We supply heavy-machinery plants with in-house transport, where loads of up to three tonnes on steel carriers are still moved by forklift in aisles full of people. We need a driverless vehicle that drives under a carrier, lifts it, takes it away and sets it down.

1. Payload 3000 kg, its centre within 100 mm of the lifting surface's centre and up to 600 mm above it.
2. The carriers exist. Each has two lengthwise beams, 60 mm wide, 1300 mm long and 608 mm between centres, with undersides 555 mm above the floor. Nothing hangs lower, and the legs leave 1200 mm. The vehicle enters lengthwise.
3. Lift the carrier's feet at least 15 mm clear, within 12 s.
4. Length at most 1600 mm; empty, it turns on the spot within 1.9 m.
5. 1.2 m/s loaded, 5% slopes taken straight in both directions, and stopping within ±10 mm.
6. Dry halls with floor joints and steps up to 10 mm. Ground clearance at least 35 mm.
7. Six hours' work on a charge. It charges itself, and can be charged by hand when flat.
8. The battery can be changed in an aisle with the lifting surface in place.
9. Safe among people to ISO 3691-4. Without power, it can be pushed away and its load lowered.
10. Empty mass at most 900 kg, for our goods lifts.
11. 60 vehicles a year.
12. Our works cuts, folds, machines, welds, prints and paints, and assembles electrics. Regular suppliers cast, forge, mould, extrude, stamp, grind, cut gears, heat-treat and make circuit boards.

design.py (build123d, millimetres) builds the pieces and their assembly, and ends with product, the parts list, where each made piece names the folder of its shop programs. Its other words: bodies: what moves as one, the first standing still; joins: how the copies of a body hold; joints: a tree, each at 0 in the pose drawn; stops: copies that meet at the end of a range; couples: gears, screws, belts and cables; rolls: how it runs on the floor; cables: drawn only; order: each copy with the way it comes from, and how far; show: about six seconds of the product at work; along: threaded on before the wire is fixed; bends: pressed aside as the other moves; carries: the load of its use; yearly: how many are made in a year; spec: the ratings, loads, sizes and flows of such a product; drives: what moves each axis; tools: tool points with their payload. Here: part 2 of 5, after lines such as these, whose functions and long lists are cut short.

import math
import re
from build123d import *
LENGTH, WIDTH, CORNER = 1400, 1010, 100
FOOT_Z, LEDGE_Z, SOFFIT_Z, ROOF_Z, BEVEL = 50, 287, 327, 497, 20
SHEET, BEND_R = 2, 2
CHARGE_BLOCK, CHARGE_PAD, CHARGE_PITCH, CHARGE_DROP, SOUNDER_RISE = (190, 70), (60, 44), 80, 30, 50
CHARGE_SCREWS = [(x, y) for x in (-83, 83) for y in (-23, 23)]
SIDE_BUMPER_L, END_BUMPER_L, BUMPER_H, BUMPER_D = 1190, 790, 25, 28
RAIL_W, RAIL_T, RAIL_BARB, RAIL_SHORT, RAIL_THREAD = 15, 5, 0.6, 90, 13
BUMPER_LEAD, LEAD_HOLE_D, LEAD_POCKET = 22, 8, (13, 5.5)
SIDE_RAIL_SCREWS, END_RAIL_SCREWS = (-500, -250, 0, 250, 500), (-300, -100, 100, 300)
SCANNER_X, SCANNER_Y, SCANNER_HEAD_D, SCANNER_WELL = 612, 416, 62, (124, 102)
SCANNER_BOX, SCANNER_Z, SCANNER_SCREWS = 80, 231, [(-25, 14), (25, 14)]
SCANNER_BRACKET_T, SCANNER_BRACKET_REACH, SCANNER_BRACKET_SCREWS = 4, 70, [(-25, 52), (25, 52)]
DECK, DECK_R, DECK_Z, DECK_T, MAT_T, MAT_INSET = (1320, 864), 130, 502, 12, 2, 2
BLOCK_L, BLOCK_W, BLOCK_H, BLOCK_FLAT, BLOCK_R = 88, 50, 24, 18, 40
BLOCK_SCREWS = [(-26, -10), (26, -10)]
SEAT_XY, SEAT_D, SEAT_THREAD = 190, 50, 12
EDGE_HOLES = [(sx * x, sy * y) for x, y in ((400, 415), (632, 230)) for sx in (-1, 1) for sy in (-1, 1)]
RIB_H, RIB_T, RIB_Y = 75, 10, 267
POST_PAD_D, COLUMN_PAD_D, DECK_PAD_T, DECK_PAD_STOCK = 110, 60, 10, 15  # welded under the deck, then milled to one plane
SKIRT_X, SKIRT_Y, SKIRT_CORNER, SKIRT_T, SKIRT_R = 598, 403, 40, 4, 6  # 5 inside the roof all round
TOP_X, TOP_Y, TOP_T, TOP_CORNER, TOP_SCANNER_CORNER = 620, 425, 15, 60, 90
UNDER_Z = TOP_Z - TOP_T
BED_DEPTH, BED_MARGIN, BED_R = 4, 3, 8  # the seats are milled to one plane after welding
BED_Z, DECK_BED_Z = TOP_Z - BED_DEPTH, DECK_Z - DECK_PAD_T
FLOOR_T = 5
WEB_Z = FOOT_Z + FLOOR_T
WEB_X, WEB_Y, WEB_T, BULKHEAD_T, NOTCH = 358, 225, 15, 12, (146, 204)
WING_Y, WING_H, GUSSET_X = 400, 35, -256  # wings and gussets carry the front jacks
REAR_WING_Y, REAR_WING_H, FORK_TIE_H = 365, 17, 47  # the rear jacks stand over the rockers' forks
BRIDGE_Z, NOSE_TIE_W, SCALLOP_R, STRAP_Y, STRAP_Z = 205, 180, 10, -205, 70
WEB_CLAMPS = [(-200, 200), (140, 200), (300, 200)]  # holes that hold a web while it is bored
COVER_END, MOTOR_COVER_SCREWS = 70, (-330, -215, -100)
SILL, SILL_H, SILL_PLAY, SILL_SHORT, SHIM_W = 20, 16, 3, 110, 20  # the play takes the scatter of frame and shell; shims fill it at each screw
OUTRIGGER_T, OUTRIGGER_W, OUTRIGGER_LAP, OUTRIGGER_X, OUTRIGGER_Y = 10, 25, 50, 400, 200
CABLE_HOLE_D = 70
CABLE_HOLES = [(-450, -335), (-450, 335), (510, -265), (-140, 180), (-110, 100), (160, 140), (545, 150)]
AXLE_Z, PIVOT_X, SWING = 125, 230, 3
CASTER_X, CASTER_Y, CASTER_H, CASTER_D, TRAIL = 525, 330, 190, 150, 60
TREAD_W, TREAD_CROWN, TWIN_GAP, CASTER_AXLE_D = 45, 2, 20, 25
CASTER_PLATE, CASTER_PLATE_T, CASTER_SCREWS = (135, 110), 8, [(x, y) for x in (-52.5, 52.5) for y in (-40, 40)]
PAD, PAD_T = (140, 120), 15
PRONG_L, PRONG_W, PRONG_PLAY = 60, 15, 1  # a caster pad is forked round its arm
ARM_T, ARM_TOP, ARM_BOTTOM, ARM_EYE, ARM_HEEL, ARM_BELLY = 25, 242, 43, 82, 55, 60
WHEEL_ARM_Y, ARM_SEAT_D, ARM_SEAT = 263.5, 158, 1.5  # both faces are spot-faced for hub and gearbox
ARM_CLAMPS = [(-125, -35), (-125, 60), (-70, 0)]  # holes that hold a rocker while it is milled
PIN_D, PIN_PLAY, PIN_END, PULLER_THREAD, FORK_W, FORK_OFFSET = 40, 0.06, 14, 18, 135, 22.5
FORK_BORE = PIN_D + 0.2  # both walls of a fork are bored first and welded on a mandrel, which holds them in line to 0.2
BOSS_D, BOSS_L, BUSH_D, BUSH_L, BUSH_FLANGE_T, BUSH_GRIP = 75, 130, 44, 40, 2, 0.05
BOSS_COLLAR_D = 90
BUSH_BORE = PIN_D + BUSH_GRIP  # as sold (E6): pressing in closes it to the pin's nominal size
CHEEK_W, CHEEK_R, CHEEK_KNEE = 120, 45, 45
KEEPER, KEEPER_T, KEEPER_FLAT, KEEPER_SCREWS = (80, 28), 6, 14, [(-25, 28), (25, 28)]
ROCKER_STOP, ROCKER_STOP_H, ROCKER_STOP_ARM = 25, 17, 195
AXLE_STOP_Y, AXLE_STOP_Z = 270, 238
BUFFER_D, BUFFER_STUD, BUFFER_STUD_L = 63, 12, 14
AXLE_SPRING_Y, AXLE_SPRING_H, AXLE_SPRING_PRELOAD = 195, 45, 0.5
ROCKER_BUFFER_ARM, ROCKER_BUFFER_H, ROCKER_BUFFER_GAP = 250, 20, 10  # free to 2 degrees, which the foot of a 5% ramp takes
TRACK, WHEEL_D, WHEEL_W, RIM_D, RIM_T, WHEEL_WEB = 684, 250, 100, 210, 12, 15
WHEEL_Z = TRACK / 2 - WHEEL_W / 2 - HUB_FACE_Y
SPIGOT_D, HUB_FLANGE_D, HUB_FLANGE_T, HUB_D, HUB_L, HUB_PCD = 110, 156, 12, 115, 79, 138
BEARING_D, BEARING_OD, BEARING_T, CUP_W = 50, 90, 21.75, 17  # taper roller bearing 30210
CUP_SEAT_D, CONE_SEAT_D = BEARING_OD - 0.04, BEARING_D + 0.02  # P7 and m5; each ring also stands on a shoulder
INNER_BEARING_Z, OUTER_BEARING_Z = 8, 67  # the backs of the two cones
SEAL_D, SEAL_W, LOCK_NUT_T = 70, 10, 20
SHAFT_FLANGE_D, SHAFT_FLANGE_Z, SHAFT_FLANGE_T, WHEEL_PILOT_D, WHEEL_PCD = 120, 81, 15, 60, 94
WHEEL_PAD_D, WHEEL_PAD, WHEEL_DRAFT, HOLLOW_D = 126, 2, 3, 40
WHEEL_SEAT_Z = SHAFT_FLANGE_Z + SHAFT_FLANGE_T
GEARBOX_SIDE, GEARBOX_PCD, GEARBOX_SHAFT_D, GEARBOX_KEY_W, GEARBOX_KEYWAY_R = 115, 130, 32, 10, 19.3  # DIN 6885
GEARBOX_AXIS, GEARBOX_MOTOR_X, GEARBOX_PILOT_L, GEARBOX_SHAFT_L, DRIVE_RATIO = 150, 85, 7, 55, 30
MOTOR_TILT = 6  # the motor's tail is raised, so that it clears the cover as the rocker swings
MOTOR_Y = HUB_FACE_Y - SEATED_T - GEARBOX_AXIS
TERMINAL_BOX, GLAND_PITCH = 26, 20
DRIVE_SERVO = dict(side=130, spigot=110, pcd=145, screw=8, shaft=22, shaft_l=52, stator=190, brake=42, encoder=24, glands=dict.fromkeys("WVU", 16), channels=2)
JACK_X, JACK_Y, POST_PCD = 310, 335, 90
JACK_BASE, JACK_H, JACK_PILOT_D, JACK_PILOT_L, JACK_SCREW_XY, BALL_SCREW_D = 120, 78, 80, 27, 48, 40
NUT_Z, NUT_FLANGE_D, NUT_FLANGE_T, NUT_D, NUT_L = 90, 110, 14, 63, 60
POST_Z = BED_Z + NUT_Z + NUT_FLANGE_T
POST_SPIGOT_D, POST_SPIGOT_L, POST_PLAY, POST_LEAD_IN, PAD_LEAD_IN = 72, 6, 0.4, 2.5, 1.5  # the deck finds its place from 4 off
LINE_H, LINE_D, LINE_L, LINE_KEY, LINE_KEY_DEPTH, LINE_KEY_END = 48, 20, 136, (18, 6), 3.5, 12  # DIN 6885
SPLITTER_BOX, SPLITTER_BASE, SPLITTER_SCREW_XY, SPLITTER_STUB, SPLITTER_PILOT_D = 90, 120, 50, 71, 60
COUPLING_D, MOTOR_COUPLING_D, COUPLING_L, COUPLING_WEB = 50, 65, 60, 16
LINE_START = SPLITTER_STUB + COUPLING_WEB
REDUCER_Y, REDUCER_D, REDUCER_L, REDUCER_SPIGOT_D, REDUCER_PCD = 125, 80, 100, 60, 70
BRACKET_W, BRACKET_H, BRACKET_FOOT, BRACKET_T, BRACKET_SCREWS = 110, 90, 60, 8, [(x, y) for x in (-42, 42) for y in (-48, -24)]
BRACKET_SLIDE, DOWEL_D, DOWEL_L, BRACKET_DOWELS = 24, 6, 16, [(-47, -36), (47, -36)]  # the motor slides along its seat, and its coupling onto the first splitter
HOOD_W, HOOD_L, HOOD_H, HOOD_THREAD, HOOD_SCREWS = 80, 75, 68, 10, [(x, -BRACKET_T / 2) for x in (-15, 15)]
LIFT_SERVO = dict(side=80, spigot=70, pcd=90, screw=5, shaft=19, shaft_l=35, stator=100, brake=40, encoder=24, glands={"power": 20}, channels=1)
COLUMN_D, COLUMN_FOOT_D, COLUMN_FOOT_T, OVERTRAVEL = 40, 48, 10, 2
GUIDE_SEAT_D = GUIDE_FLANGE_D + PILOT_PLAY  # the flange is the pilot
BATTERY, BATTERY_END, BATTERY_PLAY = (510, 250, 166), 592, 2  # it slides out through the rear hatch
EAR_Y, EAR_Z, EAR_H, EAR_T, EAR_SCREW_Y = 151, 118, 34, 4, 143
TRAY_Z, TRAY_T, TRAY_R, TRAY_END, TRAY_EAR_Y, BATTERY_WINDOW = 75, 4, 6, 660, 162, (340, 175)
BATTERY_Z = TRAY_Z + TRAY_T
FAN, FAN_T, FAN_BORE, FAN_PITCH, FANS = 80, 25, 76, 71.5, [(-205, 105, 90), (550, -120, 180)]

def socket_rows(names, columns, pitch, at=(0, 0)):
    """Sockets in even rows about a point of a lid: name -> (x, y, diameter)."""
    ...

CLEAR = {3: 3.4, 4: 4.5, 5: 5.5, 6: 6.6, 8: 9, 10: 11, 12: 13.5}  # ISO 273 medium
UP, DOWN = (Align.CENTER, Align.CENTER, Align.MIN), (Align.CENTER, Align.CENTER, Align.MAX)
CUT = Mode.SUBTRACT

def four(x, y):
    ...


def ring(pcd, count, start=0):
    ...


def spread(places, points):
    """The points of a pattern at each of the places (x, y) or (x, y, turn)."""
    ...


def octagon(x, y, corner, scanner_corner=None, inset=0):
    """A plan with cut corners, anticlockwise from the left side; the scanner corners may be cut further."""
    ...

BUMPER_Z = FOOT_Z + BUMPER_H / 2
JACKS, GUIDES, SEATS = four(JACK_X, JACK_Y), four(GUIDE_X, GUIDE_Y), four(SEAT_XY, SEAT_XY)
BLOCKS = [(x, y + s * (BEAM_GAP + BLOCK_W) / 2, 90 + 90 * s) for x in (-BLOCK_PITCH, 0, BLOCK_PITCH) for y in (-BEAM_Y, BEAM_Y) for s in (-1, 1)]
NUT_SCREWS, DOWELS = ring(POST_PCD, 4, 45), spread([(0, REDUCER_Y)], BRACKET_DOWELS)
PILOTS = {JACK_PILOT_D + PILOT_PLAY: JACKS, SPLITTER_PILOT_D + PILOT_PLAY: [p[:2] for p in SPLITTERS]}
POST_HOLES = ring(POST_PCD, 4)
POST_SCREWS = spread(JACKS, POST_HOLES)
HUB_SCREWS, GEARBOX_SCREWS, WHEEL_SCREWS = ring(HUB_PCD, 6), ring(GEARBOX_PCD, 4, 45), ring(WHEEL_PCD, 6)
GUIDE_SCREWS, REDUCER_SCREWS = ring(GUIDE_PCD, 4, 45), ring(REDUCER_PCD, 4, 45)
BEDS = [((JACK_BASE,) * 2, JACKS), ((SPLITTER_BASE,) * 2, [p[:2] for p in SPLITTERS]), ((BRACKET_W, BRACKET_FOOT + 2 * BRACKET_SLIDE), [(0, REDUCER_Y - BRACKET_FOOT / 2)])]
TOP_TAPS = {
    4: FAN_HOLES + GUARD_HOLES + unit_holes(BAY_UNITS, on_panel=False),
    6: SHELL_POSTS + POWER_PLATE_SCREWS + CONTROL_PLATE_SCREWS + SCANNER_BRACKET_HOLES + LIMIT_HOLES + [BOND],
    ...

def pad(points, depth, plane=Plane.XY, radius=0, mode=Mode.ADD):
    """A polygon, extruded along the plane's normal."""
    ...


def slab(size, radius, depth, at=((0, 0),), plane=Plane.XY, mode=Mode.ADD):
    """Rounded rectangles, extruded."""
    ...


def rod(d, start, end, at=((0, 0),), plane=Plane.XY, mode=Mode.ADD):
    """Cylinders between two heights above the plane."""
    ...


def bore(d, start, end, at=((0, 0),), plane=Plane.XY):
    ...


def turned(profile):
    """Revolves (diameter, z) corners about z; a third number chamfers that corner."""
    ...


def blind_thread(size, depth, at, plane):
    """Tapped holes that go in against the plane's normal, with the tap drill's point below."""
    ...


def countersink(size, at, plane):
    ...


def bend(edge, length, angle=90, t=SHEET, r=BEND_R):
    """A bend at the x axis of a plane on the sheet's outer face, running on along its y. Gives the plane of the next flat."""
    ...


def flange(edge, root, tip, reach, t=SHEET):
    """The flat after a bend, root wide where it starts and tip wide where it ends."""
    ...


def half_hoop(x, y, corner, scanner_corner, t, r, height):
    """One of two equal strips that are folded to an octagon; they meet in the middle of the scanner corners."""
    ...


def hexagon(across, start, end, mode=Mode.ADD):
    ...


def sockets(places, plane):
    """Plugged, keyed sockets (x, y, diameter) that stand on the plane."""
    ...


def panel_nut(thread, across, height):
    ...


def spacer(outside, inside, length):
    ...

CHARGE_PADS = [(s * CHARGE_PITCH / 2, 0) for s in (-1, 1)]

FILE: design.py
# On each stud the lug is clamped between two nuts, under a spring washer: no plastic lies in the electrical joint.
CHARGE_BOSS, CHARGE_STUD, BACK_NUT_H, LUG_T, LUG_L, LUG_BARREL_D, CONTACT_WASHER_T = 12, 36, 6.8, 2.5, 36, 9, 2
LUG_DEPTH = CHARGE_BOSS + BACK_NUT_H


def make_charge_block():
    with BuildPart() as block:
        slab(CHARGE_BLOCK, 6, 14)
        chamfer(block.edges().group_by(Axis.Z)[-1], 4)
        rod(19, 0, -CHARGE_BOSS, CHARGE_PADS)
        slab(CHARGE_PAD, 3, 4, CHARGE_PADS, Plane.XY.offset(10), CUT)
        bore(8.2, -CHARGE_BOSS, 10, CHARGE_PADS)
        bore(5, 0, 12, CHARGE_SCREWS)
    return block.part


def make_charge_contact():
    with BuildPart() as contact:
        slab(CHARGE_PAD, 3, 5, plane=Plane.XY.offset(10))
        rod(8, 10, -CHARGE_STUD)
    return contact.part


def make_back_nut():
    """ISO 4032 M8."""
    return panel_nut(8, 13, BACK_NUT_H)


def make_contact_lug():
    """Its barrel points to +y."""
    with BuildPart() as lug:
        slab((15, 26), 5, LUG_T, [(0, 4)])
        rod(LUG_BARREL_D, -LUG_L, -14, [(0, LUG_BARREL_D / 2)], Plane.XZ)
        bore(8.4, 0, LUG_T)
    return lug.part


def make_contact_washer():
    """DIN 6796, pressed flat."""
    return spacer(18, 8.4, CONTACT_WASHER_T)


RAIL_SECTION = [(-RAIL_W / 2 + RAIL_BARB, 0), (RAIL_W / 2 - RAIL_BARB, 0), (RAIL_W / 2, RAIL_T - 1), (RAIL_W / 2 - RAIL_BARB, RAIL_T),
                (-RAIL_W / 2 + RAIL_BARB, RAIL_T), (-RAIL_W / 2, RAIL_T - 1)]


def bumper_rail(bumper, screws):
    """A dovetail on which the safety edge snaps."""
    with BuildPart() as rail:
        pad(RAIL_SECTION, bumper - RAIL_SHORT, Plane.YZ.offset((RAIL_SHORT - bumper) / 2))
        bore(CLEAR[5], 0, RAIL_T, [(x, 0) for x in screws])
        countersink(5, [(x, 0) for x in screws], Plane.XY.offset(RAIL_T))
    return rail.part


def make_side_rail():
    return bumper_rail(SIDE_BUMPER_L, SIDE_RAIL_SCREWS)


def make_end_rail():
    return bumper_rail(END_BUMPER_L, END_RAIL_SCREWS)


def safety_edge(length):
    with BuildPart() as edge:
        Box(length, BUMPER_H, BUMPER_D, align=UP)
        fillet(edge.edges().filter_by(Axis.X).group_by(Axis.Z)[-1], BUMPER_H / 2 - 0.5)
        pad(RAIL_SECTION, length - RAIL_SHORT + 1, Plane.YZ.offset((RAIL_SHORT - length - 1) / 2), mode=CUT)
        bore(LEAD_POCKET[0], 0, LEAD_POCKET[1], [(length / 2 - BUMPER_LEAD, 0)])
    return edge.part


def make_strain_relief():
    """Grips the lead of a safety edge, and snaps into the shell from outside."""
    neck = LEAD_HOLE_D - 0.2
    with BuildPart() as bush:
        turned([(4, 4.8), (11, 4.8, 0.8), (11, 0), (neck, 0), (neck, -SHEET - 0.1), (LEAD_HOLE_D + 1, -SHEET - 0.1), (LEAD_HOLE_D - 1.8, -7.2), (4, -7.2)])
        slab((2 * LEAD_HOLE_D, 0.3), 0, -7.2, mode=CUT)
    return bush.part


def make_side_bumper():
    return safety_edge(SIDE_BUMPER_L)


def make_end_bumper():
    return safety_edge(END_BUMPER_L)


def make_shell_post():
    with BuildPart() as post:
        hexagon(13, 0, SOFFIT_Z - LEDGE_Z)
        rod(6, 0, -12)
        bore(6, SOFFIT_Z - LEDGE_Z, SOFFIT_Z - LEDGE_Z - 15)
    return post.part


SCANNER_BOX_H = LEDGE_Z - SCANNER_Z
SCANNER_SOCKETS = Plane((SCANNER_BOX / 2, 0, 25), x_dir=(0, 1, 0), z_dir=(1, 0, 0))


def make_scanner():
    """Stands on z = 0; its back is toward +y."""
    with BuildPart() as case:
        slab((SCANNER_BOX, SCANNER_BOX), 6, SCANNER_BOX_H)
        chamfer(case.edges().group_by(Axis.Z)[-1], 3)
        bore(5, -SCANNER_BOX / 2, 10 - SCANNER_BOX / 2, SCANNER_SCREWS, Plane.XZ)
        sockets([(-12, 0, 12), (12, 0, 12)], SCANNER_SOCKETS)
    return case.part


def make_scanner_head():
    top = SOFFIT_Z - SCANNER_Z - 3
    with BuildPart() as head:
        turned([(0, SCANNER_BOX_H), (SCANNER_HEAD_D - 8, SCANNER_BOX_H), (SCANNER_HEAD_D, top - 8), (SCANNER_HEAD_D, top, 2), (0, top)])
    return head.part


def make_scanner_bracket():
    """Hangs from the top plate, which is at z = 0; the scanner's back is at y = 0. The slots set the height and level of the scan plane."""
    t, r = SCANNER_BRACKET_T, SCANNER_BRACKET_T + 2
    with BuildPart() as bracket:
        slab((SCANNER_BOX, SCANNER_BRACKET_REACH - t - r), 0, -t, [(0, (SCANNER_BRACKET_REACH + t + r) / 2)])
        down = bend(Plane((0, t + r, 0), x_dir=(-1, 0, 0), z_dir=(0, 0, 1)), SCANNER_BOX, 90, t, r)
        flange(down, SCANNER_BOX, SCANNER_BOX, UNDER_Z - SCANNER_Z - t - r, t)
        bore(CLEAR[6], 0, -t, SCANNER_BRACKET_SCREWS)
        slab((CLEAR[5], CLEAR[5] + 4), 2.7, -t, [(x, z + SCANNER_Z - UNDER_Z) for x, z in SCANNER_SCREWS], Plane.XZ, CUT)
    return bracket.part


# ======================================================================== deck
BLOCK_HOLES = spread(BLOCKS, BLOCK_SCREWS)
POST_COUNTERBORE, POST_SEAT, COLUMN_COUNTERBORE, COLUMN_SEAT = 15, 5, 20, 6


def make_deck_plate():
    """The spigots of the posts locate it. A column is then within 0.6 of its hole, which takes 0.75; its screw is tightened with the deck down."""
    with BuildPart() as deck:
        slab(DECK, DECK_R, DECK_T)
        bore(CLEAR[10], 0, DECK_T, BLOCK_HOLES)
        bore(CLEAR[8], 0, DECK_T, POST_SCREWS)
        bore(POST_COUNTERBORE, POST_SEAT, DECK_T, POST_SCREWS)
        bore(CLEAR[12], 0, DECK_T, GUIDES)
        bore(COLUMN_COUNTERBORE, COLUMN_SEAT, DECK_T, GUIDES)
        bore(SEAT_THREAD, 0, DECK_T, SEATS)  # for lifting eyes or locating cones
        bore(8, 0, DECK_T, EDGE_HOLES)
    return deck.part


def make_post_pad():
    """Welded to the deck with its face z = 0."""
    pilot = POST_SPIGOT_D + POST_PLAY
    with BuildPart() as boss:
        turned([(pilot, 0), (POST_PAD_D, 0), (POST_PAD_D, DECK_PAD_T), (pilot, DECK_PAD_T, PAD_LEAD_IN)])
        bore(CLEAR[8], 0, DECK_PAD_T, POST_HOLES)
    return boss.part


def make_column_pad():
    return spacer(COLUMN_PAD_D, CLEAR[12], DECK_PAD_T)


def make_deck_mat():
    """Non-slip facing, with windows so that the blocks stand on steel."""
    with BuildPart() as mat:
        slab([s - 2 * MAT_INSET for s in DECK], DECK_R - MAT_INSET, MAT_T)
        slab((BLOCK_L + 1, BLOCK_W + 1), 0.5, MAT_T, [b[:2] for b in BLOCKS], mode=CUT)
        for d, places in ((POST_COUNTERBORE, POST_SCREWS), (COLUMN_COUNTERBORE + 4, GUIDES), (SEAT_D + 1, SEATS), (9, EDGE_HOLES)):
            bore(d, 0, MAT_T, places)
    return mat.part


BLOCK_THREAD = 16
UNDERSIDE = Plane((0, 0, 0), x_dir=(-1, 0, 0), z_dir=(0, 0, -1))


def make_block():
    """Its rounded side, toward +y, leads a beam of the load carrier in."""
    back, crest = -BLOCK_W / 2, BLOCK_FLAT - BLOCK_W / 2
    nose = BLOCK_H - BLOCK_R + math.sqrt(BLOCK_R ** 2 - (BLOCK_W - BLOCK_FLAT) ** 2)
    with BuildPart() as block:
        with BuildSketch(Plane.YZ):
            with BuildLine():
                Polyline((crest, BLOCK_H), (back, BLOCK_H), (back, 0), (-back, 0), (-back, nose))
                RadiusArc((crest, BLOCK_H), (-back, nose), BLOCK_R)
            make_face()
        extrude(amount=BLOCK_L / 2, both=True)
        blind_thread(10, BLOCK_THREAD, BLOCK_SCREWS, UNDERSIDE)
    return block.part


PLUG_NECK_D = 9.7


def make_seat_plug():
    """Blanks a seat and carries no load; it is driven by a 6 mm key."""
    with BuildPart() as plug:
        turned([(0, -DECK_T), (SEAT_THREAD, -DECK_T, 1.2), (SEAT_THREAD, -3), (PLUG_NECK_D, -3), (PLUG_NECK_D, 0), (SEAT_D, 0), (SEAT_D, 1.5, 0.3), (0, 1.5)])
        hexagon(6, -DECK_T, 1.5, CUT)
    return plug.part


def rib(length):
    """Hangs from its edge at y = 0, with its lower corners sniped."""
    with BuildPart() as bar:
        pad([(-length / 2, 0), (-length / 2, 15 - RIB_H), (15 - length / 2, -RIB_H), (length / 2 - 15, -RIB_H), (length / 2, 15 - RIB_H), (length / 2, 0)], RIB_T)
    return bar.part


def make_long_rib():
    return rib(2 * (SKIRT_X - SKIRT_T) - 0.4)


def make_cross_rib():
    return rib(2 * RIB_Y - RIB_T)


def make_deck_skirt():
    """Stiffens the deck's rim, and closes the gap to the roof when the deck is up."""
    with BuildPart() as skirt:
        half_hoop(SKIRT_X, SKIRT_Y, SKIRT_CORNER, SKIRT_CORNER, SKIRT_T, SKIRT_R, RIB_H)
    return skirt.part


# ======================================================================== frame, with y of upright plates as the height above the floor
def make_top_plate():
    with BuildPart() as plate:
        pad(octagon(TOP_X, TOP_Y, TOP_CORNER, TOP_SCANNER_CORNER), TOP_T, radius=10)
        for foot, places in BEDS:
            slab([s + 2 * BED_MARGIN for s in foot], BED_R, -BED_DEPTH, places, Plane.XY.offset(TOP_T), CUT)
        bore(GUIDE_SEAT_D, TOP_T - BED_DEPTH, TOP_T, GUIDES)
        for d, places in PILOTS.items():
            bore(d, 0, TOP_T, places)
        bore(DOWEL_D, 0, TOP_T, DOWELS)
        bore(CABLE_HOLE_D, 0, TOP_T, CABLE_HOLES)
        bore(FAN_BORE, 0, TOP_T, [p[:2] for p in FANS])
        for size, places in TOP_TAPS.items():
            bore(size, 0, TOP_T, places)
    return plate.part


WEB_EDGE = Plane((0, WEB_Z, 0), x_dir=(1, 0, 0), z_dir=(0, -1, 0))
WEB_TAPS, WEB_THREAD = [(x, WEB_T / 2) for x in MOTOR_COVER_SCREWS], 13


def make_web():
    with BuildPart() as web:
        slab((2 * WEB_X, UNDER_Z - WEB_Z), 0, WEB_T, [(0, (UNDER_Z + WEB_Z) / 2)])
        slab((NOTCH[0], 2 * NOTCH[1]), 25, WEB_T, mode=CUT)  # the gearbox swings here
        bore(FORK_BORE, 0, WEB_T, [(PIVOT_X, AXLE_Z)])
        bore(CLEAR[8], 0, WEB_T, WEB_CLAMPS)
        blind_thread(6, WEB_THREAD, WEB_TAPS, WEB_EDGE)
    return web.part


WING = [(WEB_Y + WEB_T + 10, UNDER_Z - 130), (CASTER_Y - 30, UNDER_Z - WING_H), (WING_Y, UNDER_Z - WING_H), (WING_Y, UNDER_Z)]
SCALLOPS = [(JACK_Y + s * JACK_SCREW_XY, UNDER_Z) for s in (-1, 1)]  # drill and tap run out here


def bulkhead(wing):
    half = [(WEB_Y + WEB_T + 10, WEB_Z)] + wing
    pad(half + [(-x, y) for x, y in reversed(half)], BULKHEAD_T)
    bore(2 * SCALLOP_R, 0, BULKHEAD_T, [(s * x, y) for x, y in SCALLOPS + [(SPLITTER_SCREW_XY, UNDER_Z)] for s in (-1, 1)])


def make_bulkhead():
    with BuildPart() as plate:
        bulkhead(WING)
        slab((110, 110), 30, BULKHEAD_T, [(s * 140, 170) for s in (-1, 1)], mode=CUT)
    return plate.part


def make_rear_bulkhead():
    """The battery passes through it, and the caster arms under its wings."""
    with BuildPart() as plate:
        bulkhead([WING[0], (WING[1][0], UNDER_Z - REAR_WING_H - 10), (WING[1][0] + 10, UNDER_Z - REAR_WING_H), (REAR_WING_Y, UNDER_Z - REAR_WING_H), (REAR_WING_Y, UNDER_Z)])
        slab(BATTERY_WINDOW, 12, BULKHEAD_T, [(0, TRAY_Z + BATTERY_WINDOW[1] / 2)], mode=CUT)
        bore(6, 0, BULKHEAD_T, [(STRAP_Y, STRAP_Z)])
    return plate.part


def make_gusset():
    with BuildPart() as gusset:
        pad([(WEB_Y + WEB_T, UNDER_Z), (WEB_Y + WEB_T, WING[0][1])] + WING, BULKHEAD_T)
        bore(2 * SCALLOP_R, 0, BULKHEAD_T, SCALLOPS)
    return gusset.part


def make_cheek():
    """One wall of a pivot's fork; the origin is on the pin. The scallops lie under a jack's bolts."""
    top = UNDER_Z - AXLE_Z
    with BuildPart() as cheek:
        with BuildSketch():
            with BuildLine():
                Polyline((CHEEK_R, 0), (CHEEK_W / 2, CHEEK_KNEE), (CHEEK_W / 2, top), (-CHEEK_W / 2, top), (-CHEEK_W / 2, CHEEK_KNEE), (-CHEEK_R, 0))
                ThreePointArc((-CHEEK_R, 0), (0, -CHEEK_R), (CHEEK_R, 0))
            make_face()
        extrude(amount=WEB_T, dir=(0, 0, 1))
        bore(2 * SCALLOP_R, 0, WEB_T, [(s * (JACK_X - JACK_SCREW_XY - PIVOT_X), top) for s in (-1, 1)])
        bore(FORK_BORE, 0, WEB_T)
        bore(8, 0, WEB_T, KEEPER_SCREWS)
    return cheek.part


def make_fork_tie():
    """Joins a rocker's cheek to the web, above the arms."""
    with BuildPart() as tie:
        slab((FORK_W, FORK_TIE_H), 0, BULKHEAD_T, [(0, UNDER_Z - FORK_TIE_H / 2)])
    return tie.part


NOSE_X = (-WEB_X - BULKHEAD_T, FORK_W / 2 - CASTER_X, -FORK_W / 2 - CASTER_X)  # front bulkhead, and the two inner faces of the cross axle's fork


def make_fork_web():
    """Runs from the bulkhead past the inner cheek and over the cross axle to the outer cheek."""
    root, inner, outer = NOSE_X
    foot, knee = WEB_Z + BULKHEAD_T, AXLE_Z + CHEEK_KNEE
    with BuildPart() as web:
        with BuildSketch() as outline:
            Polygon((root, foot), (root, UNDER_Z), (outer - WEB_T, UNDER_Z), (outer - WEB_T, knee), (outer + 10, knee), (outer + 10, BRIDGE_Z), (inner - 10, BRIDGE_Z), (inner - 10, foot), align=None)
            fillet(outline.vertices().filter_by_position(Axis.Y, BRIDGE_Z - 1, BRIDGE_Z + 1), 25)
        extrude(amount=BULKHEAD_T, dir=(0, 0, 1))
    return web.part


def make_nose_tie():
    """Lies under the fork webs, and leads the pull of their lower edges out to the main webs. The notch lets the cross axle's boss pass."""
    root, inner, _ = NOSE_X
    half = [(root, WEB_Y + WEB_T), (root - 15, WEB_Y + WEB_T), (inner - 10, NOSE_TIE_W / 2), (inner - 10, CHEEK_W / 2 - 8), (inner + 2, CHEEK_W / 2 - 20)]
    with BuildPart() as tie:
        pad(half + [(x, -y) for x, y in reversed(half)], BULKHEAD_T)
    return tie.part


def make_rocker_stop():
    with BuildPart() as stop:
        Box(ROCKER_STOP, ROCKER_STOP, ROCKER_STOP_H, align=DOWN)
    return stop.part


def make_outrigger():
    """Hangs a sill from the top plate; x = 0 is the outer face of the sill. The ramp above it leads the shell on."""
    edge, foot = WIDTH / 2 - SHEET - SILL_PLAY - TOP_Y, BUMPER_Z + SILL_H / 2
    with BuildPart() as strut:
        pad([(-SILL, foot), (0, foot), (-5, foot + 25), (-5, UNDER_Z - 60), (-edge + 20, UNDER_Z), (-edge - OUTRIGGER_LAP, UNDER_Z),
             (-edge - OUTRIGGER_LAP, UNDER_Z - 15), (-edge + 10, UNDER_Z - 30), (-OUTRIGGER_W - 12, UNDER_Z - 80), (-OUTRIGGER_W, foot + 25)], OUTRIGGER_T)
    return strut.part


def sill(bumper, screws):
    """Backs the foot of the shell and takes the bumper's screws."""
    length = bumper - SILL_SHORT
    with BuildPart() as bar:
        Box(length, SILL_H, SILL)
        blind_thread(5, RAIL_THREAD, [(x, 0) for x in screws], Plane.XY.offset(SILL / 2))
    return bar.part


def make_side_sill():
    return sill(SIDE_BUMPER_L, SIDE_RAIL_SCREWS)


def make_end_sill():
    return sill(END_BUMPER_L, END_RAIL_SCREWS)


def make_sill_shim():
    """Slid up onto a rail screw between sill and shell; the pack is made up to the gap that is found there."""
    with BuildPart() as shim:
        slab((SHIM_W, SILL_H), 2, -SILL_PLAY)
        slab((CLEAR[5], SILL_H), 2.7, -SILL_PLAY, [(0, (SILL_H - CLEAR[5]) / 2)], mode=CUT)
    return shim.part


FLOOR_SCREWS = [(x, s * (WEB_Y + WEB_T / 2)) for x in MOTOR_COVER_SCREWS for s in (-1, 1)]


def make_motor_cover():
    with BuildPart() as cover:
        slab((COVER_END + WEB_X, 2 * (WEB_Y + WEB_T + 5)), 5, FLOOR_T, [((COVER_END - WEB_X) / 2, 0)])
        slab((CLEAR[6], CLEAR[6] + 5), 3.2, FLOOR_T, FLOOR_SCREWS, mode=CUT)  # the slots take the lean of the welded webs
        slab((2 * NOTCH[0], 70), 10, FLOOR_T, [(NOTCH[0] / 2, s * (WEB_Y + 25)) for s in (-1, 1)], mode=CUT)  # under the gearboxes' flanges
        slab((150, DRIVE_SERVO["side"] + 6), 10, FLOOR_T, [(-GEARBOX_MOTOR_X - 50, s * MOTOR_Y) for s in (-1, 1)], mode=CUT)  # the motors dip in here as the rockers swing
        slab((8, 120), 3.9, FLOOR_T, [(x, s * MOTOR_Y) for x in range(-330, -220, 20) for s in (-1, 1)], mode=CUT)  # air inlet
    return cover.part


EAR_FACE = Plane((BATTERY_END - EAR_T, 0, 0), x_dir=(0, 1, 0), z_dir=(1, 0, 0))
EAR_SCREWS = [(s * EAR_SCREW_Y, EAR_Z) for s in (-1, 1)]


def make_battery_tray():
    """A channel on the sill of the rear bulkhead. Its inner end is folded up to hang from the top plate; its ears take the battery's two screws."""
    t, r = TRAY_T, TRAY_R
    start, end, flat = BATTERY_END - BATTERY[0] - BATTERY_PLAY + r, EAR_FACE.origin.X - t - r, BATTERY[1] / 2 + BATTERY_PLAY - r
    side, floor_w = end - start - 2 * t, 2 * (flat - t)
    with BuildPart() as tray:
        slab((side, 2 * flat), 0, t, [(end - side / 2, 0)], Plane.XY.offset(TRAY_Z))
        slab((TRAY_END - start, floor_w), 0, t, [((start + TRAY_END) / 2, 0)], Plane.XY.offset(TRAY_Z))
        hanger = bend(Plane((start, 0, TRAY_Z), x_dir=(0, -1, 0), z_dir=(0, 0, -1)), floor_w, 90, t, r)
        flange(hanger, floor_w, floor_w, UNDER_Z - BATTERY_Z - r, t)
        for s in (-1, 1):
            wall = bend(Plane((end - side / 2, s * flat, TRAY_Z), x_dir=(-s, 0, 0), z_dir=(0, 0, -1)), side, 90, t, r)
            flange(wall, side, side, EAR_Z + EAR_H / 2 - BATTERY_Z - r, t)
            ear = bend(Plane((end, s * (flat + r), EAR_Z), x_dir=(0, 0, -s), z_dir=(0, -s, 0)), EAR_H, 90, t, r)
            flange(ear, EAR_H, EAR_H, TRAY_EAR_Y - flat - 2 * r - t, t)
        bore(6, 0, -t, EAR_SCREWS, EAR_FACE)
    return tray.part


def make_earthing_strap():
    """Hangs on the rear bulkhead's front face, x = 0, and trails on the floor."""
    with BuildPart() as strap:
        pad([(0, STRAP_Z + 12), (-3, STRAP_Z + 12), (-3, 24), (21, 0), (25, 0), (0, 25)], 25, Plane.XZ.offset(-12.5))
        bore(CLEAR[6], 0, -3, [(0, STRAP_Z)], Plane.YZ)
    return strap.part


def make_cable_bush():
    """Snaps into the top plate, whose upper face is z = 0."""
    with BuildPart() as bush:
        turned([(CABLE_HOLE_D - 5, 2, 1), (CABLE_HOLE_D + 8, 2), (CABLE_HOLE_D + 8, 0), (CABLE_HOLE_D - 0.2, 0), (CABLE_HOLE_D - 0.2, -TOP_T),
                (CABLE_HOLE_D + 1, -TOP_T), (CABLE_HOLE_D - 2, -TOP_T - 4), (CABLE_HOLE_D - 5, -TOP_T - 4)])
    return bush.part


# ======================================================================== suspension, with the origin on the pivot
ARM_BACK = ARM_TOP - AXLE_Z  # meets the rocker stops


def arm_nose(reach):
    """From the belly of an arm, over the caster's sweep and the pad, to its tip."""
    pad_edge, low = reach - PAD[0] / 2, CASTER_H - AXLE_Z
    return [(ARM_BELLY, -ARM_BELLY), (pad_edge - 30, low - 32), (pad_edge, low - 20), (pad_edge, low + PAD_T), (reach + 45, low + PAD_T), (reach + 45, low + PAD_T + 15)]


def make_caster_arm():
    """The rear half of a side rocker. Its back meets the buffer first, and then the stop."""
    seat = UNDER_Z - ROCKER_BUFFER_H - ROCKER_BUFFER_GAP - AXLE_Z
    back = [(ROCKER_BUFFER_ARM + 40, seat), (ROCKER_BUFFER_ARM - 30, seat), (ROCKER_STOP_ARM + 20, ARM_BACK), (ARM_BELLY, ARM_BACK)]
    with BuildPart() as arm:
        with BuildSketch() as outline:
            Polygon(*arm_nose(CASTER_X - PIVOT_X), *back, (-ARM_HEEL, 40), (-ARM_HEEL, -ARM_BELLY), align=None)
            fillet([v for v in outline.vertices() if v.X < 100], 40)
        extrude(amount=ARM_T, dir=(0, 0, 1))
        bore(BOSS_D + 0.4, 0, ARM_T)
    return arm.part


HUB_AT = [(-PIVOT_X, 0, -MOTOR_TILT)]


def make_wheel_arm():
    """The front half of a side rocker; hub and gearbox share its bore. Bore and seats are cut on the welded rocker, in one clamping with the bore of its boss."""
    hub, low = -PIVOT_X, ARM_BOTTOM - AXLE_Z
    with BuildPart() as arm:
        with BuildSketch() as outline:
            Polygon((ARM_HEEL, -ARM_HEEL), (ARM_HEEL, ARM_HEEL), (hub + 65, ARM_BACK), (hub - 20, ARM_BACK), (hub - ARM_EYE, 55), (hub - ARM_EYE, -50), (hub - 50, low), (hub + 50, low), align=None)
            fillet(outline.vertices(), 30)
        extrude(amount=ARM_T, dir=(0, 0, 1))
        bore(BOSS_D + 0.4, 0, ARM_T)
        bore(SPIGOT_D, 0, ARM_T, [(hub, 0)])
        for face in (0, ARM_T - ARM_SEAT):
            bore(ARM_SEAT_D, face, face + ARM_SEAT, [(hub, 0)])
        bore(CLEAR[8], 0, ARM_T, ARM_CLAMPS)
        bore(10, 0, ARM_T, spread(HUB_AT, HUB_SCREWS))
        bore(8, 0, ARM_T, spread(HUB_AT, GEARBOX_SCREWS))
    return arm.part

def make_cross_axle():
    """Its back meets the stops, is notched for the springs and dips under the fork webs."""
    stop, seat = AXLE_STOP_Z - AXLE_Z, UNDER_Z - AXLE_SPRING_H + AXLE_SPRING_PRELOAD - AXLE_Z
    half = arm_nose(CASTER_Y) + [(AXLE_STOP_Y + 20, stop), (AXLE_STOP_Y - 10, stop), (AXLE_SPRING_Y + 40, seat), (AXLE_SPRING_Y - 40, seat), (CHEEK_W / 2 + 30, BRIDGE_Z - AXLE_Z - 10)]
    with BuildPart() as axle:
        with BuildSketch() as outline:
            Polygon(*half, *[(-x, y) for x, y in reversed(half)], align=None)
            fillet([v for v in outline.vertices() if abs(v.X) < 100], 30)
        extrude(amount=ARM_T, dir=(0, 0, 1))
        bore(BOSS_D + 0.4, 0, ARM_T)
    return axle.part


def buffer(height):
    """Drawn free, hanging from z = 0."""
    with BuildPart() as spring:
        turned([(0, -height), (BUFFER_D, -height, 1), (BUFFER_D, 0, 1), (BUFFER_STUD, 0), (BUFFER_STUD, BUFFER_STUD_L, 1), (0, BUFFER_STUD_L)])
    return spring.part


def make_axle_spring():
    return buffer(AXLE_SPRING_H)


def make_rocker_buffer():
    return buffer(ROCKER_BUFFER_H)


def make_caster_pad():
    """Forked toward -x. Its prongs lie along the deep part of the arm, and are welded to it above and below with legs of 12."""
    x, y, slot = PAD[0] / 2, PAD[1] / 2, ARM_T + PRONG_PLAY
    half = [(x, y), (-x, y), (-x - PRONG_L, slot / 2 + PRONG_W)]
    with BuildPart() as plate:
        pad(half + [(u, -v) for u, v in reversed(half)], PAD_T, radius=10)
        slab((2 * PRONG_L, slot), PRONG_PLAY / 2, PAD_T, [(-x - PRONG_L, 0)], mode=CUT)
        bore(10, 0, PAD_T, CASTER_SCREWS)
    return plate.part


def make_pivot_boss():
    """A wheel arm is clamped square against one side of the collar for welding, the cross axle against the other."""
    end, inner, outer = BOSS_L / 2, WHEEL_ARM_Y + ARM_T / 2 - CASTER_Y + FORK_OFFSET, -ARM_T / 2
    with BuildPart() as boss:
        turned([(BUSH_D, -end, 1), (BOSS_D, -end, 1), (BOSS_D, inner), (BOSS_COLLAR_D, inner), (BOSS_COLLAR_D, outer), (BOSS_D, outer), (BOSS_D, end, 1), (BUSH_D, end, 1)])
    return boss.part


def make_pivot_bush():
    with BuildPart() as bush:
        turned([(BUSH_BORE, BUSH_FLANGE_T - BUSH_L), (BUSH_D + BUSH_GRIP, BUSH_FLANGE_T - BUSH_L, 0.6), (BUSH_D + BUSH_GRIP, 0), (52, 0), (52, BUSH_FLANGE_T), (BUSH_BORE, BUSH_FLANGE_T, 0.5)])
    return bush.part


FORK_FACE = FORK_W / 2 + WEB_T
KEEPER_SLOT = KEEPER_T + 0.3


def make_pivot_pin():
    """Tapped for a puller: the front pin leaves through the screen hatch, a side pin once the shells are off."""
    d = PIN_D - PIN_PLAY
    with BuildPart() as pin:
        turned([(0, -FORK_FACE), (d, -FORK_FACE, 1.5), (d, FORK_FACE + PIN_END, 1), (0, FORK_FACE + PIN_END)])
        slab((PIN_D, PIN_D), 0, KEEPER_SLOT, [(0, KEEPER_FLAT + PIN_D / 2)], Plane.XY.offset(FORK_FACE - 0.15), CUT)  # DIN 15058
        for face in (Plane.XY.offset(FORK_FACE + PIN_END), UNDERSIDE.offset(FORK_FACE)):
            blind_thread(12, PULLER_THREAD, [(0, 0)], face)
    return pin.part


def make_keeper_plate():
    with BuildPart() as keeper:
        slab(KEEPER, 3, KEEPER_T, [(0, KEEPER_FLAT + 0.15 + KEEPER[1] / 2)])
        bore(CLEAR[8], 0, KEEPER_T, KEEPER_SCREWS)
    return keeper.part


CASTER_AXLE = Plane((TRAIL, 0, CASTER_D / 2), x_dir=(1, 0, 0), z_dir=(0, -1, 0))
CASTER_HUB = (TWIN_GAP / 2 - 0.9, TWIN_GAP / 2 + TREAD_W - 6)  # the two ends of a wheel's hub


def make_caster_plate():
    """The origin is on the floor, under the swivel."""
    with BuildPart() as plate:
        slab(CASTER_PLATE, 10, -CASTER_PLATE_T, plane=Plane.XY.offset(CASTER_H))
        rod(100, CASTER_H - CASTER_PLATE_T, CASTER_H - 24)
        bore(60, CASTER_H - 24, CASTER_H - 6)
        bore(CLEAR[10], CASTER_H - CASTER_PLATE_T, CASTER_H, CASTER_SCREWS)
    return plate.part


def make_caster_fork():
    with BuildPart() as fork:
        rod(100, CASTER_H - 24.05, CASTER_H - 32)
        rod(59.9, CASTER_H - 25, CASTER_H - 6.05)
        pad([(-45, CASTER_H - 30), (TRAIL - 18, CASTER_D / 2 - 25), (TRAIL + 25, CASTER_D / 2 - 25), (TRAIL + 25, CASTER_D / 2 + 20), (45, CASTER_H - 30)], TWIN_GAP - 2, Plane.XZ.offset(1 - TWIN_GAP / 2))
        for s in (-1, 1):
            rod(CASTER_AXLE_D, 0, s * (CASTER_HUB[1] + 1), plane=CASTER_AXLE)
            rod(36, s * (CASTER_HUB[1] + 0.1), s * (CASTER_HUB[1] + 5), plane=CASTER_AXLE)
    return fork.part


def make_caster_wheel():
    """One of a pair, about z. Each turns by itself on a crowned tread, so that the caster swivels under load."""
    inner, outer, rim, hole = TWIN_GAP / 2, TWIN_GAP / 2 + TREAD_W, CASTER_D / 2 - TREAD_CROWN, CASTER_AXLE_D / 2 + 0.05
    with BuildPart() as wheel:
        with BuildSketch(Plane.XZ):
            with BuildLine():
                Polyline((rim, outer - 2), (rim - 2, outer), (rim - 12, outer), (rim - 15, outer - 14), (30, outer - 14), (27, CASTER_HUB[1]), (hole, CASTER_HUB[1]),
                         (hole, CASTER_HUB[0]), (20, CASTER_HUB[0]), (20, inner), (rim - 2, inner), (rim, inner + 2))
                ThreePointArc((rim, inner + 2), (CASTER_D / 2, (inner + outer) / 2), (rim, outer - 2))
            make_face()
        revolve(axis=Axis.Z)
    return wheel.part


# ======================================================================== wheel drive
HUB_RIB = (INNER_BEARING_Z + BEARING_T, OUTER_BEARING_Z - BEARING_T)
HUB_SPIGOT_L, SHAFT_END_Z, SHAFT_PILOT_L, KEYWAY_END_Z = 6, -13, 5, 50
HUB_SPIGOT_D = SPIGOT_D - 0.1  # the gearbox is fitted first; its shaft centres the hub in this play before the hub's screws are tightened
SHAFT_BORE = GEARBOX_SHAFT_D + 0.04  # F7: the shaft may lean 1.1 mrad in it, and the arm's two seats are parallel within 0.2 mrad


def make_hub_housing():
    with BuildPart() as hub:
        turned([(CUP_SEAT_D, -HUB_SPIGOT_L, 1), (HUB_SPIGOT_D, -HUB_SPIGOT_L, 1), (HUB_SPIGOT_D, 0), (HUB_FLANGE_D, 0, 1), (HUB_FLANGE_D, HUB_FLANGE_T),
                (HUB_D, HUB_FLANGE_T, 1), (HUB_D, HUB_L, 1), (CUP_SEAT_D, HUB_L, 1), (CUP_SEAT_D, HUB_RIB[1]), (78, HUB_RIB[1]), (78, HUB_RIB[0]), (CUP_SEAT_D, HUB_RIB[0])])
        bore(CLEAR[10], 0, HUB_FLANGE_T, HUB_SCREWS)
    return hub.part


SHAFT_THREAD_END = INNER_BEARING_Z - 2


def make_wheel_shaft():
    """Hollow, keyed on the gearbox shaft; M50 x 1.5 for the lock nut."""
    seal, end = OUTER_BEARING_Z + 1, WHEEL_SEAT_Z + SHAFT_PILOT_L
    with BuildPart() as shaft:
        turned([(SHAFT_BORE, SHAFT_END_Z, 0.5), (BEARING_D, SHAFT_END_Z, 1.2), (BEARING_D, SHAFT_THREAD_END), (BEARING_D - 2.4, SHAFT_THREAD_END), (BEARING_D - 2.4, SHAFT_THREAD_END + 3),
                (CONE_SEAT_D, SHAFT_THREAD_END + 3), (CONE_SEAT_D, OUTER_BEARING_Z), (62, OUTER_BEARING_Z), (62, seal), (SEAL_D, seal, 0.8), (SEAL_D, SHAFT_FLANGE_Z),
                (SHAFT_FLANGE_D, SHAFT_FLANGE_Z, 1), (SHAFT_FLANGE_D, WHEEL_SEAT_Z, 1), (WHEEL_PILOT_D - 0.04, WHEEL_SEAT_Z), (WHEEL_PILOT_D - 0.04, end, 1),
                (HOLLOW_D, end, 0.5), (HOLLOW_D, KEYWAY_END_Z), (SHAFT_BORE, KEYWAY_END_Z)])
        slab((GEARBOX_KEYWAY_R, GEARBOX_KEY_W), 0, KEYWAY_END_Z - SHAFT_END_Z, [(GEARBOX_KEYWAY_R / 2, 0)], Plane.XY.offset(SHAFT_END_Z), CUT)
        bore(12, SHAFT_FLANGE_Z, WHEEL_SEAT_Z, WHEEL_SCREWS)
    return shaft.part


WHEEL_FACES = (WHEEL_Z, WHEEL_SEAT_Z, WHEEL_SEAT_Z + WHEEL_WEB, WHEEL_Z + WHEEL_W)


def wheel_pocket(pad_z, rim_z):
    """One side of the casting, from the hub's pad over the web and up the drafted rim."""
    way = math.copysign(1, rim_z - pad_z)
    web, root = pad_z - way * WHEEL_PAD, RIM_D - 2 * RIM_T - 6
    return [(WHEEL_PAD_D, pad_z), (WHEEL_PAD_D + 2 * WHEEL_PAD, web), (root, web, 4), (root + 2 * abs(rim_z - web) * math.tan(math.radians(WHEEL_DRAFT)), rim_z)]


def make_wheel_core():
    """A casting, dished over the hub."""
    inner, seat, web, outer = WHEEL_FACES
    with BuildPart() as core:
        turned([(WHEEL_PILOT_D, seat, 1), *wheel_pocket(seat, inner), (RIM_D, inner, 1), (RIM_D, outer, 1),
                *wheel_pocket(web, outer)[::-1], (WHEEL_PILOT_D, web, 1)])
        bore(CLEAR[12], seat, web, WHEEL_SCREWS)
    return core.part


RUBBER_GRIP = 0.3  # oversize of a rubber-cased seal, ISO 6194


def make_shaft_cap():
    with BuildPart() as cap:
        turned([(0, 0), (HOLLOW_D + RUBBER_GRIP, 0), (HOLLOW_D + RUBBER_GRIP, -7, 0.6), (HOLLOW_D - 4, -7), (HOLLOW_D - 4, -2), (0, -2)])
    return cap.part


BOND_COAT = 0.05  # primer between rim and tread


def make_tyre():
    with BuildPart() as tyre:
        turned([(RIM_D + 2 * BOND_COAT, WHEEL_Z), (WHEEL_D, WHEEL_Z, 4), (WHEEL_D, WHEEL_Z + WHEEL_W, 4), (RIM_D + 2 * BOND_COAT, WHEEL_Z + WHEEL_W)])
    return tyre.part


def make_bearing_cup():
    """Its back is on z = 0."""
    with BuildPart() as cup:
        turned([(73.5, 0), (BEARING_OD, 0, 1), (BEARING_OD, CUP_W), (83.25, CUP_W)])
    return cup.part


def make_bearing_cone():
    """Its back is on z = BEARING_T."""
    with BuildPart() as cone:
        turned([(BEARING_D, BEARING_T - 20), (60, BEARING_T - 20), (60, 3), (75.15, 3), (83.15, CUP_W), (81, BEARING_T - 3), (67, BEARING_T - 3), (67, BEARING_T), (BEARING_D, BEARING_T, 1)])
    return cone.part


def make_hub_seal():
    with BuildPart() as seal:
        turned([(SEAL_D + 4, 0), (SEAL_D, 3), (SEAL_D, 4), (SEAL_D + 4, 7), (SEAL_D + 4, SEAL_W), (BEARING_OD + RUBBER_GRIP, SEAL_W), (BEARING_OD + RUBBER_GRIP, 0, 0.7),
                (BEARING_OD - 5, 0), (BEARING_OD - 5, SEAL_W - 2), (SEAL_D + 8, SEAL_W - 2), (SEAL_D + 8, 0)])
    return seal.part


def make_lock_nut():
    """Turned by a pin spanner in its face, and locked from the same side: four axial screws spring its slit ring against the thread."""
    with BuildPart() as nut:
        turned([(BEARING_D, 0), (70, 0, 0.5), (70, 6), (56, 6), (56, 7.5), (70, 7.5), (70, LOCK_NUT_T, 4), (BEARING_D, LOCK_NUT_T)])
        bore(5, 0, 6, ring(61, 4, 45))
        rod(4, 5, 9, ring(62, 4))
        with Locations(*ring(62, 4)):
            Cylinder(1.7, 2.5, align=UP, mode=CUT)  # sockets of the locking screws
    return nut.part


def keyed_end(d, start, end, plane=Plane.XY, key_w=6, key_h=2.5):
    """The shaft end of a bought unit, with its key toward the plane's +y."""
    rod(d - 0.02, start, end, plane=plane)
    slab((key_w, 2 * key_h), 0, end - start - 8, [(0, d / 2)], plane.offset(start + 5))


def keyed_bore(d, start, end, plane=Plane.XY):
    bore(d, start, end, plane=plane)
    slab((6.04, 5.6), 0, end - start, [(0, d / 2)], plane.offset(start), CUT)


def motor_adapter(servo, plane, depth):
    """The flange of a gearbox that takes that servo; the plane's normal points into the gearbox."""
    slab((servo["side"],) * 2, 8, depth, plane=plane)
    bore(servo["spigot"], 0, 5, plane=plane)
    bore(servo["screw"], 0, depth, ring(servo["pcd"], 4, 45), plane)


INPUT_BEARING = (20, 32)


def input_seat(d, length, plane):
    bore(d, 0, length, plane=plane)
    bore(d + 8, *INPUT_BEARING, plane=plane)


GEARBOX_INPUT = Plane((-GEARBOX_MOTOR_X, 0, -GEARBOX_AXIS), x_dir=(0, 0, -1), z_dir=(1, 0, 0))


def make_drive_gearbox():
    """The output flange of frame 115 (pilot 110, holes on 130) is on z = 0; the motor lies toward -x."""
    with BuildPart() as case:
        slab((GEARBOX_SIDE,) * 2, 10, -12)
        turned([(0, -GEARBOX_AXIS - 55), (112, -GEARBOX_AXIS - 55, 10), (112, -96), (106, -96), (106, -92), (112, -92), (112, -6), (SPIGOT_D - 0.04, -6), (SPIGOT_D - 0.04, GEARBOX_PILOT_L, 1), (0, GEARBOX_PILOT_L)])
        rod(70, 10, GEARBOX_MOTOR_X, plane=GEARBOX_INPUT)
        motor_adapter(DRIVE_SERVO, GEARBOX_INPUT, 18)
        bore(45, GEARBOX_PILOT_L, -GEARBOX_AXIS - 25)
        input_seat(42, GEARBOX_MOTOR_X, GEARBOX_INPUT)
        bore(CLEAR[8], 0, -12, GEARBOX_SCREWS)
    return case.part


def make_drive_gearbox_output():
    with BuildPart() as shaft:
        rod(44.9, -GEARBOX_AXIS - 24.95, GEARBOX_PILOT_L)
        keyed_end(GEARBOX_SHAFT_D, GEARBOX_PILOT_L, GEARBOX_PILOT_L + GEARBOX_SHAFT_L, Plane.XY.rotated((0, 0, -90)), GEARBOX_KEY_W - 0.02, 3)
    return shaft.part


def gearbox_input(servo, d, length):
    with BuildPart() as shaft:
        rod(d - 0.1, 6, length)
        rod(d + 7.9, INPUT_BEARING[0] + 0.05, INPUT_BEARING[1] - 0.05)
        keyed_bore(servo["shaft"], 6, servo["shaft_l"] + 1)
    return shaft.part


def make_drive_gearbox_input():
    return gearbox_input(DRIVE_SERVO, 42, GEARBOX_MOTOR_X - 23)


def terminal_face(s):
    return Plane((0, (s["side"] + TERMINAL_BOX) / 2, 45 - s["stator"]))


def glands(s):
    return socket_rows(s["glands"], len(s["glands"]), (GLAND_PITCH, 0))


def servo_sockets(s):
    """Planes of the sockets, on the +y side of the three housings. The glands of the terminal box look along the shaft; a second encoder channel has a socket of its own."""
    on_side = lambda y, z, turn=0: Plane(Rot(0, 0, turn) * Plane((0, round(y), -z), x_dir=(1, 0, 0), z_dir=(0, 1, 0)).location)
    planes = {name: Plane(terminal_face(s).from_local_coords((x, y, 0))) for name, (x, y, _) in glands(s).items()}
    planes["brake"] = on_side(0.42 * s["side"], s["stator"] + s["brake"] / 2)
    return planes | {name: on_side(0.3 * s["side"], s["stator"] + s["brake"] + s["encoder"] / 2, 30 * k - 15 * (s["channels"] - 1)) for k, name in enumerate(("encoder", "speed")[:s["channels"]])}


def servo_stator(s):
    """The flange is on z = 0 and the shaft points to +z."""
    side, box_w = s["side"], TERMINAL_BOX + GLAND_PITCH * (len(s["glands"]) - 1)
    with BuildPart() as stator:
        slab((side, side), 8, -s["stator"])
        slab((0.38 * side,) * 2, 4, 10 - s["stator"], four(side / 2, side / 2), Plane.XY.offset(-10), CUT)  # room for the screws
        rod(s["spigot"] - 0.04, 0, 4)
        bore(CLEAR[s["screw"]], 0, -10, ring(s["pcd"], 4, 45))
        bore(side / 2 + 1, -20, 20 - s["stator"])
        bore(s["shaft"] + 3, 4, -s["stator"])
        slab((box_w, TERMINAL_BOX + 4), 3, -35, [(0, -2)], terminal_face(s))
        sockets(glands(s).values(), terminal_face(s))
    return stator.part


def servo_rotor(s):
    with BuildPart() as rotor:
        rod(s["side"] / 2, -20.05, 20.05 - s["stator"])
        rod(s["shaft"] + 2.9, 4, -s["stator"] - s["brake"] - 10)
        keyed_end(s["shaft"], 4, s["shaft_l"])
    return rotor.part


def servo_brake(s):
    plane = servo_sockets(s)["brake"]
    with BuildPart() as brake:
        rod(2 * plane.origin.Y, -s["stator"], -s["stator"] - s["brake"])
        bore(s["shaft"] + 3, -s["stator"], -s["stator"] - s["brake"])
        sockets([(0, 0, 12)], plane)
    return brake.part


def servo_encoder(s):
    planes, start = list(servo_sockets(s).values())[-s["channels"]:], -s["stator"] - s["brake"]
    with BuildPart() as encoder:
        rod(2 * round(0.3 * s["side"]), start, start - s["encoder"])
        chamfer(encoder.edges().group_by(Axis.Z)[0], 3)
        bore(s["shaft"] + 3, start, start - 11)
        for plane in planes:
            sockets([(0, 0, 12)], plane)
    return encoder.part


def make_drive_stator():
    return servo_stator(DRIVE_SERVO)


def make_drive_rotor():
    return servo_rotor(DRIVE_SERVO)


def make_drive_brake():
    return servo_brake(DRIVE_SERVO)


def make_drive_encoder():
    return servo_encoder(DRIVE_SERVO)


# ======================================================================== lift, with z = 0 on its seats in the top plate
def make_lift_stator():
    return servo_stator(LIFT_SERVO)


def make_lift_rotor():
    return servo_rotor(LIFT_SERVO)


def make_lift_brake():
    return servo_brake(LIFT_SERVO)


def make_lift_encoder():
    return servo_encoder(LIFT_SERVO)


def make_lift_reducer():
    """The output flange is on z = 0."""
    with BuildPart() as case:
        rod(REDUCER_D, 0, 15 - REDUCER_L)
        rod(REDUCER_SPIGOT_D - 0.04, 0, 3)
        motor_adapter(LIFT_SERVO, Plane.XY.offset(-REDUCER_L), 15)
        input_seat(34, REDUCER_L + 3, Plane.XY.offset(-REDUCER_L))
        bore(6, 0, -15, REDUCER_SCREWS)
    return case.part


def make_lift_reducer_output():
    with BuildPart() as shaft:
        rod(33.9, 3, -REDUCER_L / 2 + 0.1)
        keyed_end(LINE_D, 3, REDUCER_Y - LINE_START)
    return shaft.part


def make_lift_reducer_input():
    return gearbox_input(LIFT_SERVO, 34, REDUCER_L / 2 - 0.1)


def make_motor_bracket():
    """From steel angle; the reducer seats on y = 0."""
    with BuildPart() as bracket:
        pad([(0, 0), (0, BRACKET_H), (-BRACKET_T, BRACKET_H), (-BRACKET_T, BRACKET_T), (-BRACKET_FOOT, BRACKET_T), (-BRACKET_FOOT, 0)], BRACKET_W, Plane.YZ.offset(-BRACKET_W / 2))
        bore(REDUCER_SPIGOT_D, 0, BRACKET_T, [(0, LINE_H)], Plane.XZ)
        bore(CLEAR[6], 0, BRACKET_T, spread([(0, LINE_H)], REDUCER_SCREWS), Plane.XZ)
        bore(CLEAR[8], 0, BRACKET_T, BRACKET_SCREWS)
        bore(DOWEL_D, 0, BRACKET_T, BRACKET_DOWELS)
        blind_thread(4, HOOD_THREAD, HOOD_SCREWS, Plane.XY.offset(BRACKET_H))
    return bracket.part


def make_coupling_guard():
    """A hood over the motor's coupling; it lies on the top edge of the motor bracket, z = 0."""
    flat, wall = HOOD_W / 2 - SHEET - BEND_R, HOOD_L - BRACKET_T - 2
    with BuildPart() as hood:
        slab((2 * flat, HOOD_L), 0, SHEET, [(0, -HOOD_L / 2)])
        for s in (-1, 1):
            flange(bend(Plane((s * flat, wall / 2 - HOOD_L, SHEET), x_dir=(0, -s, 0), z_dir=(0, 0, 1)), wall), wall, wall, HOOD_H)
        bore(CLEAR[4], 0, SHEET, HOOD_SCREWS)
    return hood.part


def make_bracket_dowel():
    """ISO 2338, m6."""
    with BuildPart() as dowel:
        turned([(0, 0), (DOWEL_D, 0, 0.6), (DOWEL_D, DOWEL_L, 0.6), (0, DOWEL_L)])
    return dowel.part


def line_plane(x, y):
    """At the height of the line shafts, looking along (x, y), with y up."""
    return Plane((0, 0, LINE_H), x_dir=(-y, x, 0), z_dir=(x, y, 0))


def make_splitter():
    """The input is toward +y. The two outputs, along x, have a bevel each and turn against each other, so that four like jacks all rise together."""
    with BuildPart() as case:
        slab((SPLITTER_BOX,) * 2, 0, LINE_H + SPLITTER_BOX / 2)
        chamfer(case.edges().group_by(Axis.Z)[-1] + case.edges().filter_by(Axis.Z), 5)
        slab((SPLITTER_BASE,) * 2, 8, 10)
        turned([(0, -8), (SPLITTER_PILOT_D, -8, 2), (SPLITTER_PILOT_D, 1), (0, 1)])
        for way in ((1, 0), (-1, 0), (0, 1)):
            rod(60, 0, SPLITTER_BOX / 2 + 3, plane=line_plane(*way))
        for way in ((1, 0), (-1, 0), (0, 1)):
            bore(30, 0, SPLITTER_BOX / 2 + 3, plane=line_plane(*way))
        bore(CLEAR[8], 0, 10, four(SPLITTER_SCREW_XY, SPLITTER_SCREW_XY))
    return case.part


def make_splitter_shaft():
    with BuildPart() as shaft:
        rod(29.9, 15.5, SPLITTER_BOX / 2 + 3, plane=line_plane(0, 1))
        keyed_end(LINE_D, SPLITTER_BOX / 2 + 3, SPLITTER_STUB, line_plane(0, 1))
    return shaft.part


JACK_NOSE = JACK_BASE / 2 + 2


def make_jack_case():
    """The input points to -y; the thrust bearing sits in the pilot."""
    with BuildPart() as case:
        slab((JACK_BASE,) * 2, 8, 14)
        turned([(0, -JACK_PILOT_L), (JACK_PILOT_D, -JACK_PILOT_L, 3), (JACK_PILOT_D, 7), (112, 7), (112, JACK_H, 6), (0, JACK_H)])
        rod(56, 0, JACK_NOSE, plane=line_plane(0, -1))
        bore(46, -22, JACK_H)
        bore(30, 0, JACK_NOSE, plane=line_plane(0, -1))
        bore(CLEAR[10], 0, 14, four(JACK_SCREW_XY, JACK_SCREW_XY))
    return case.part


def make_jack_input():
    with BuildPart() as shaft:
        rod(29.9, 23.5, JACK_NOSE, plane=line_plane(0, -1))
        keyed_end(LINE_D, JACK_NOSE, JACK_Y - LINE_START - LINE_L - COUPLING_WEB, line_plane(0, -1))
    return shaft.part


def make_jack_screw():
    top = DECK_Z - BED_Z - OVERTRAVEL - 2
    with BuildPart() as screw:
        turned([(0, -21.95), (45.9, -21.95), (45.9, JACK_H), (BALL_SCREW_D, JACK_H), (BALL_SCREW_D, top, 2), (0, top)])
    return screw.part


def make_jack_nut():
    with BuildPart() as nut:
        turned([(BALL_SCREW_D + 0.1, NUT_Z), (NUT_FLANGE_D, NUT_Z, 0.5), (NUT_FLANGE_D, NUT_Z + NUT_FLANGE_T, 0.5), (NUT_D - 0.04, NUT_Z + NUT_FLANGE_T),
                (NUT_D - 0.04, NUT_Z + NUT_L, 1), (BALL_SCREW_D + 0.1, NUT_Z + NUT_L)])
        bore(8, NUT_Z, NUT_Z + NUT_FLANGE_T, NUT_SCREWS)
    return nut.part


POST_H = DECK_BED_Z - POST_Z
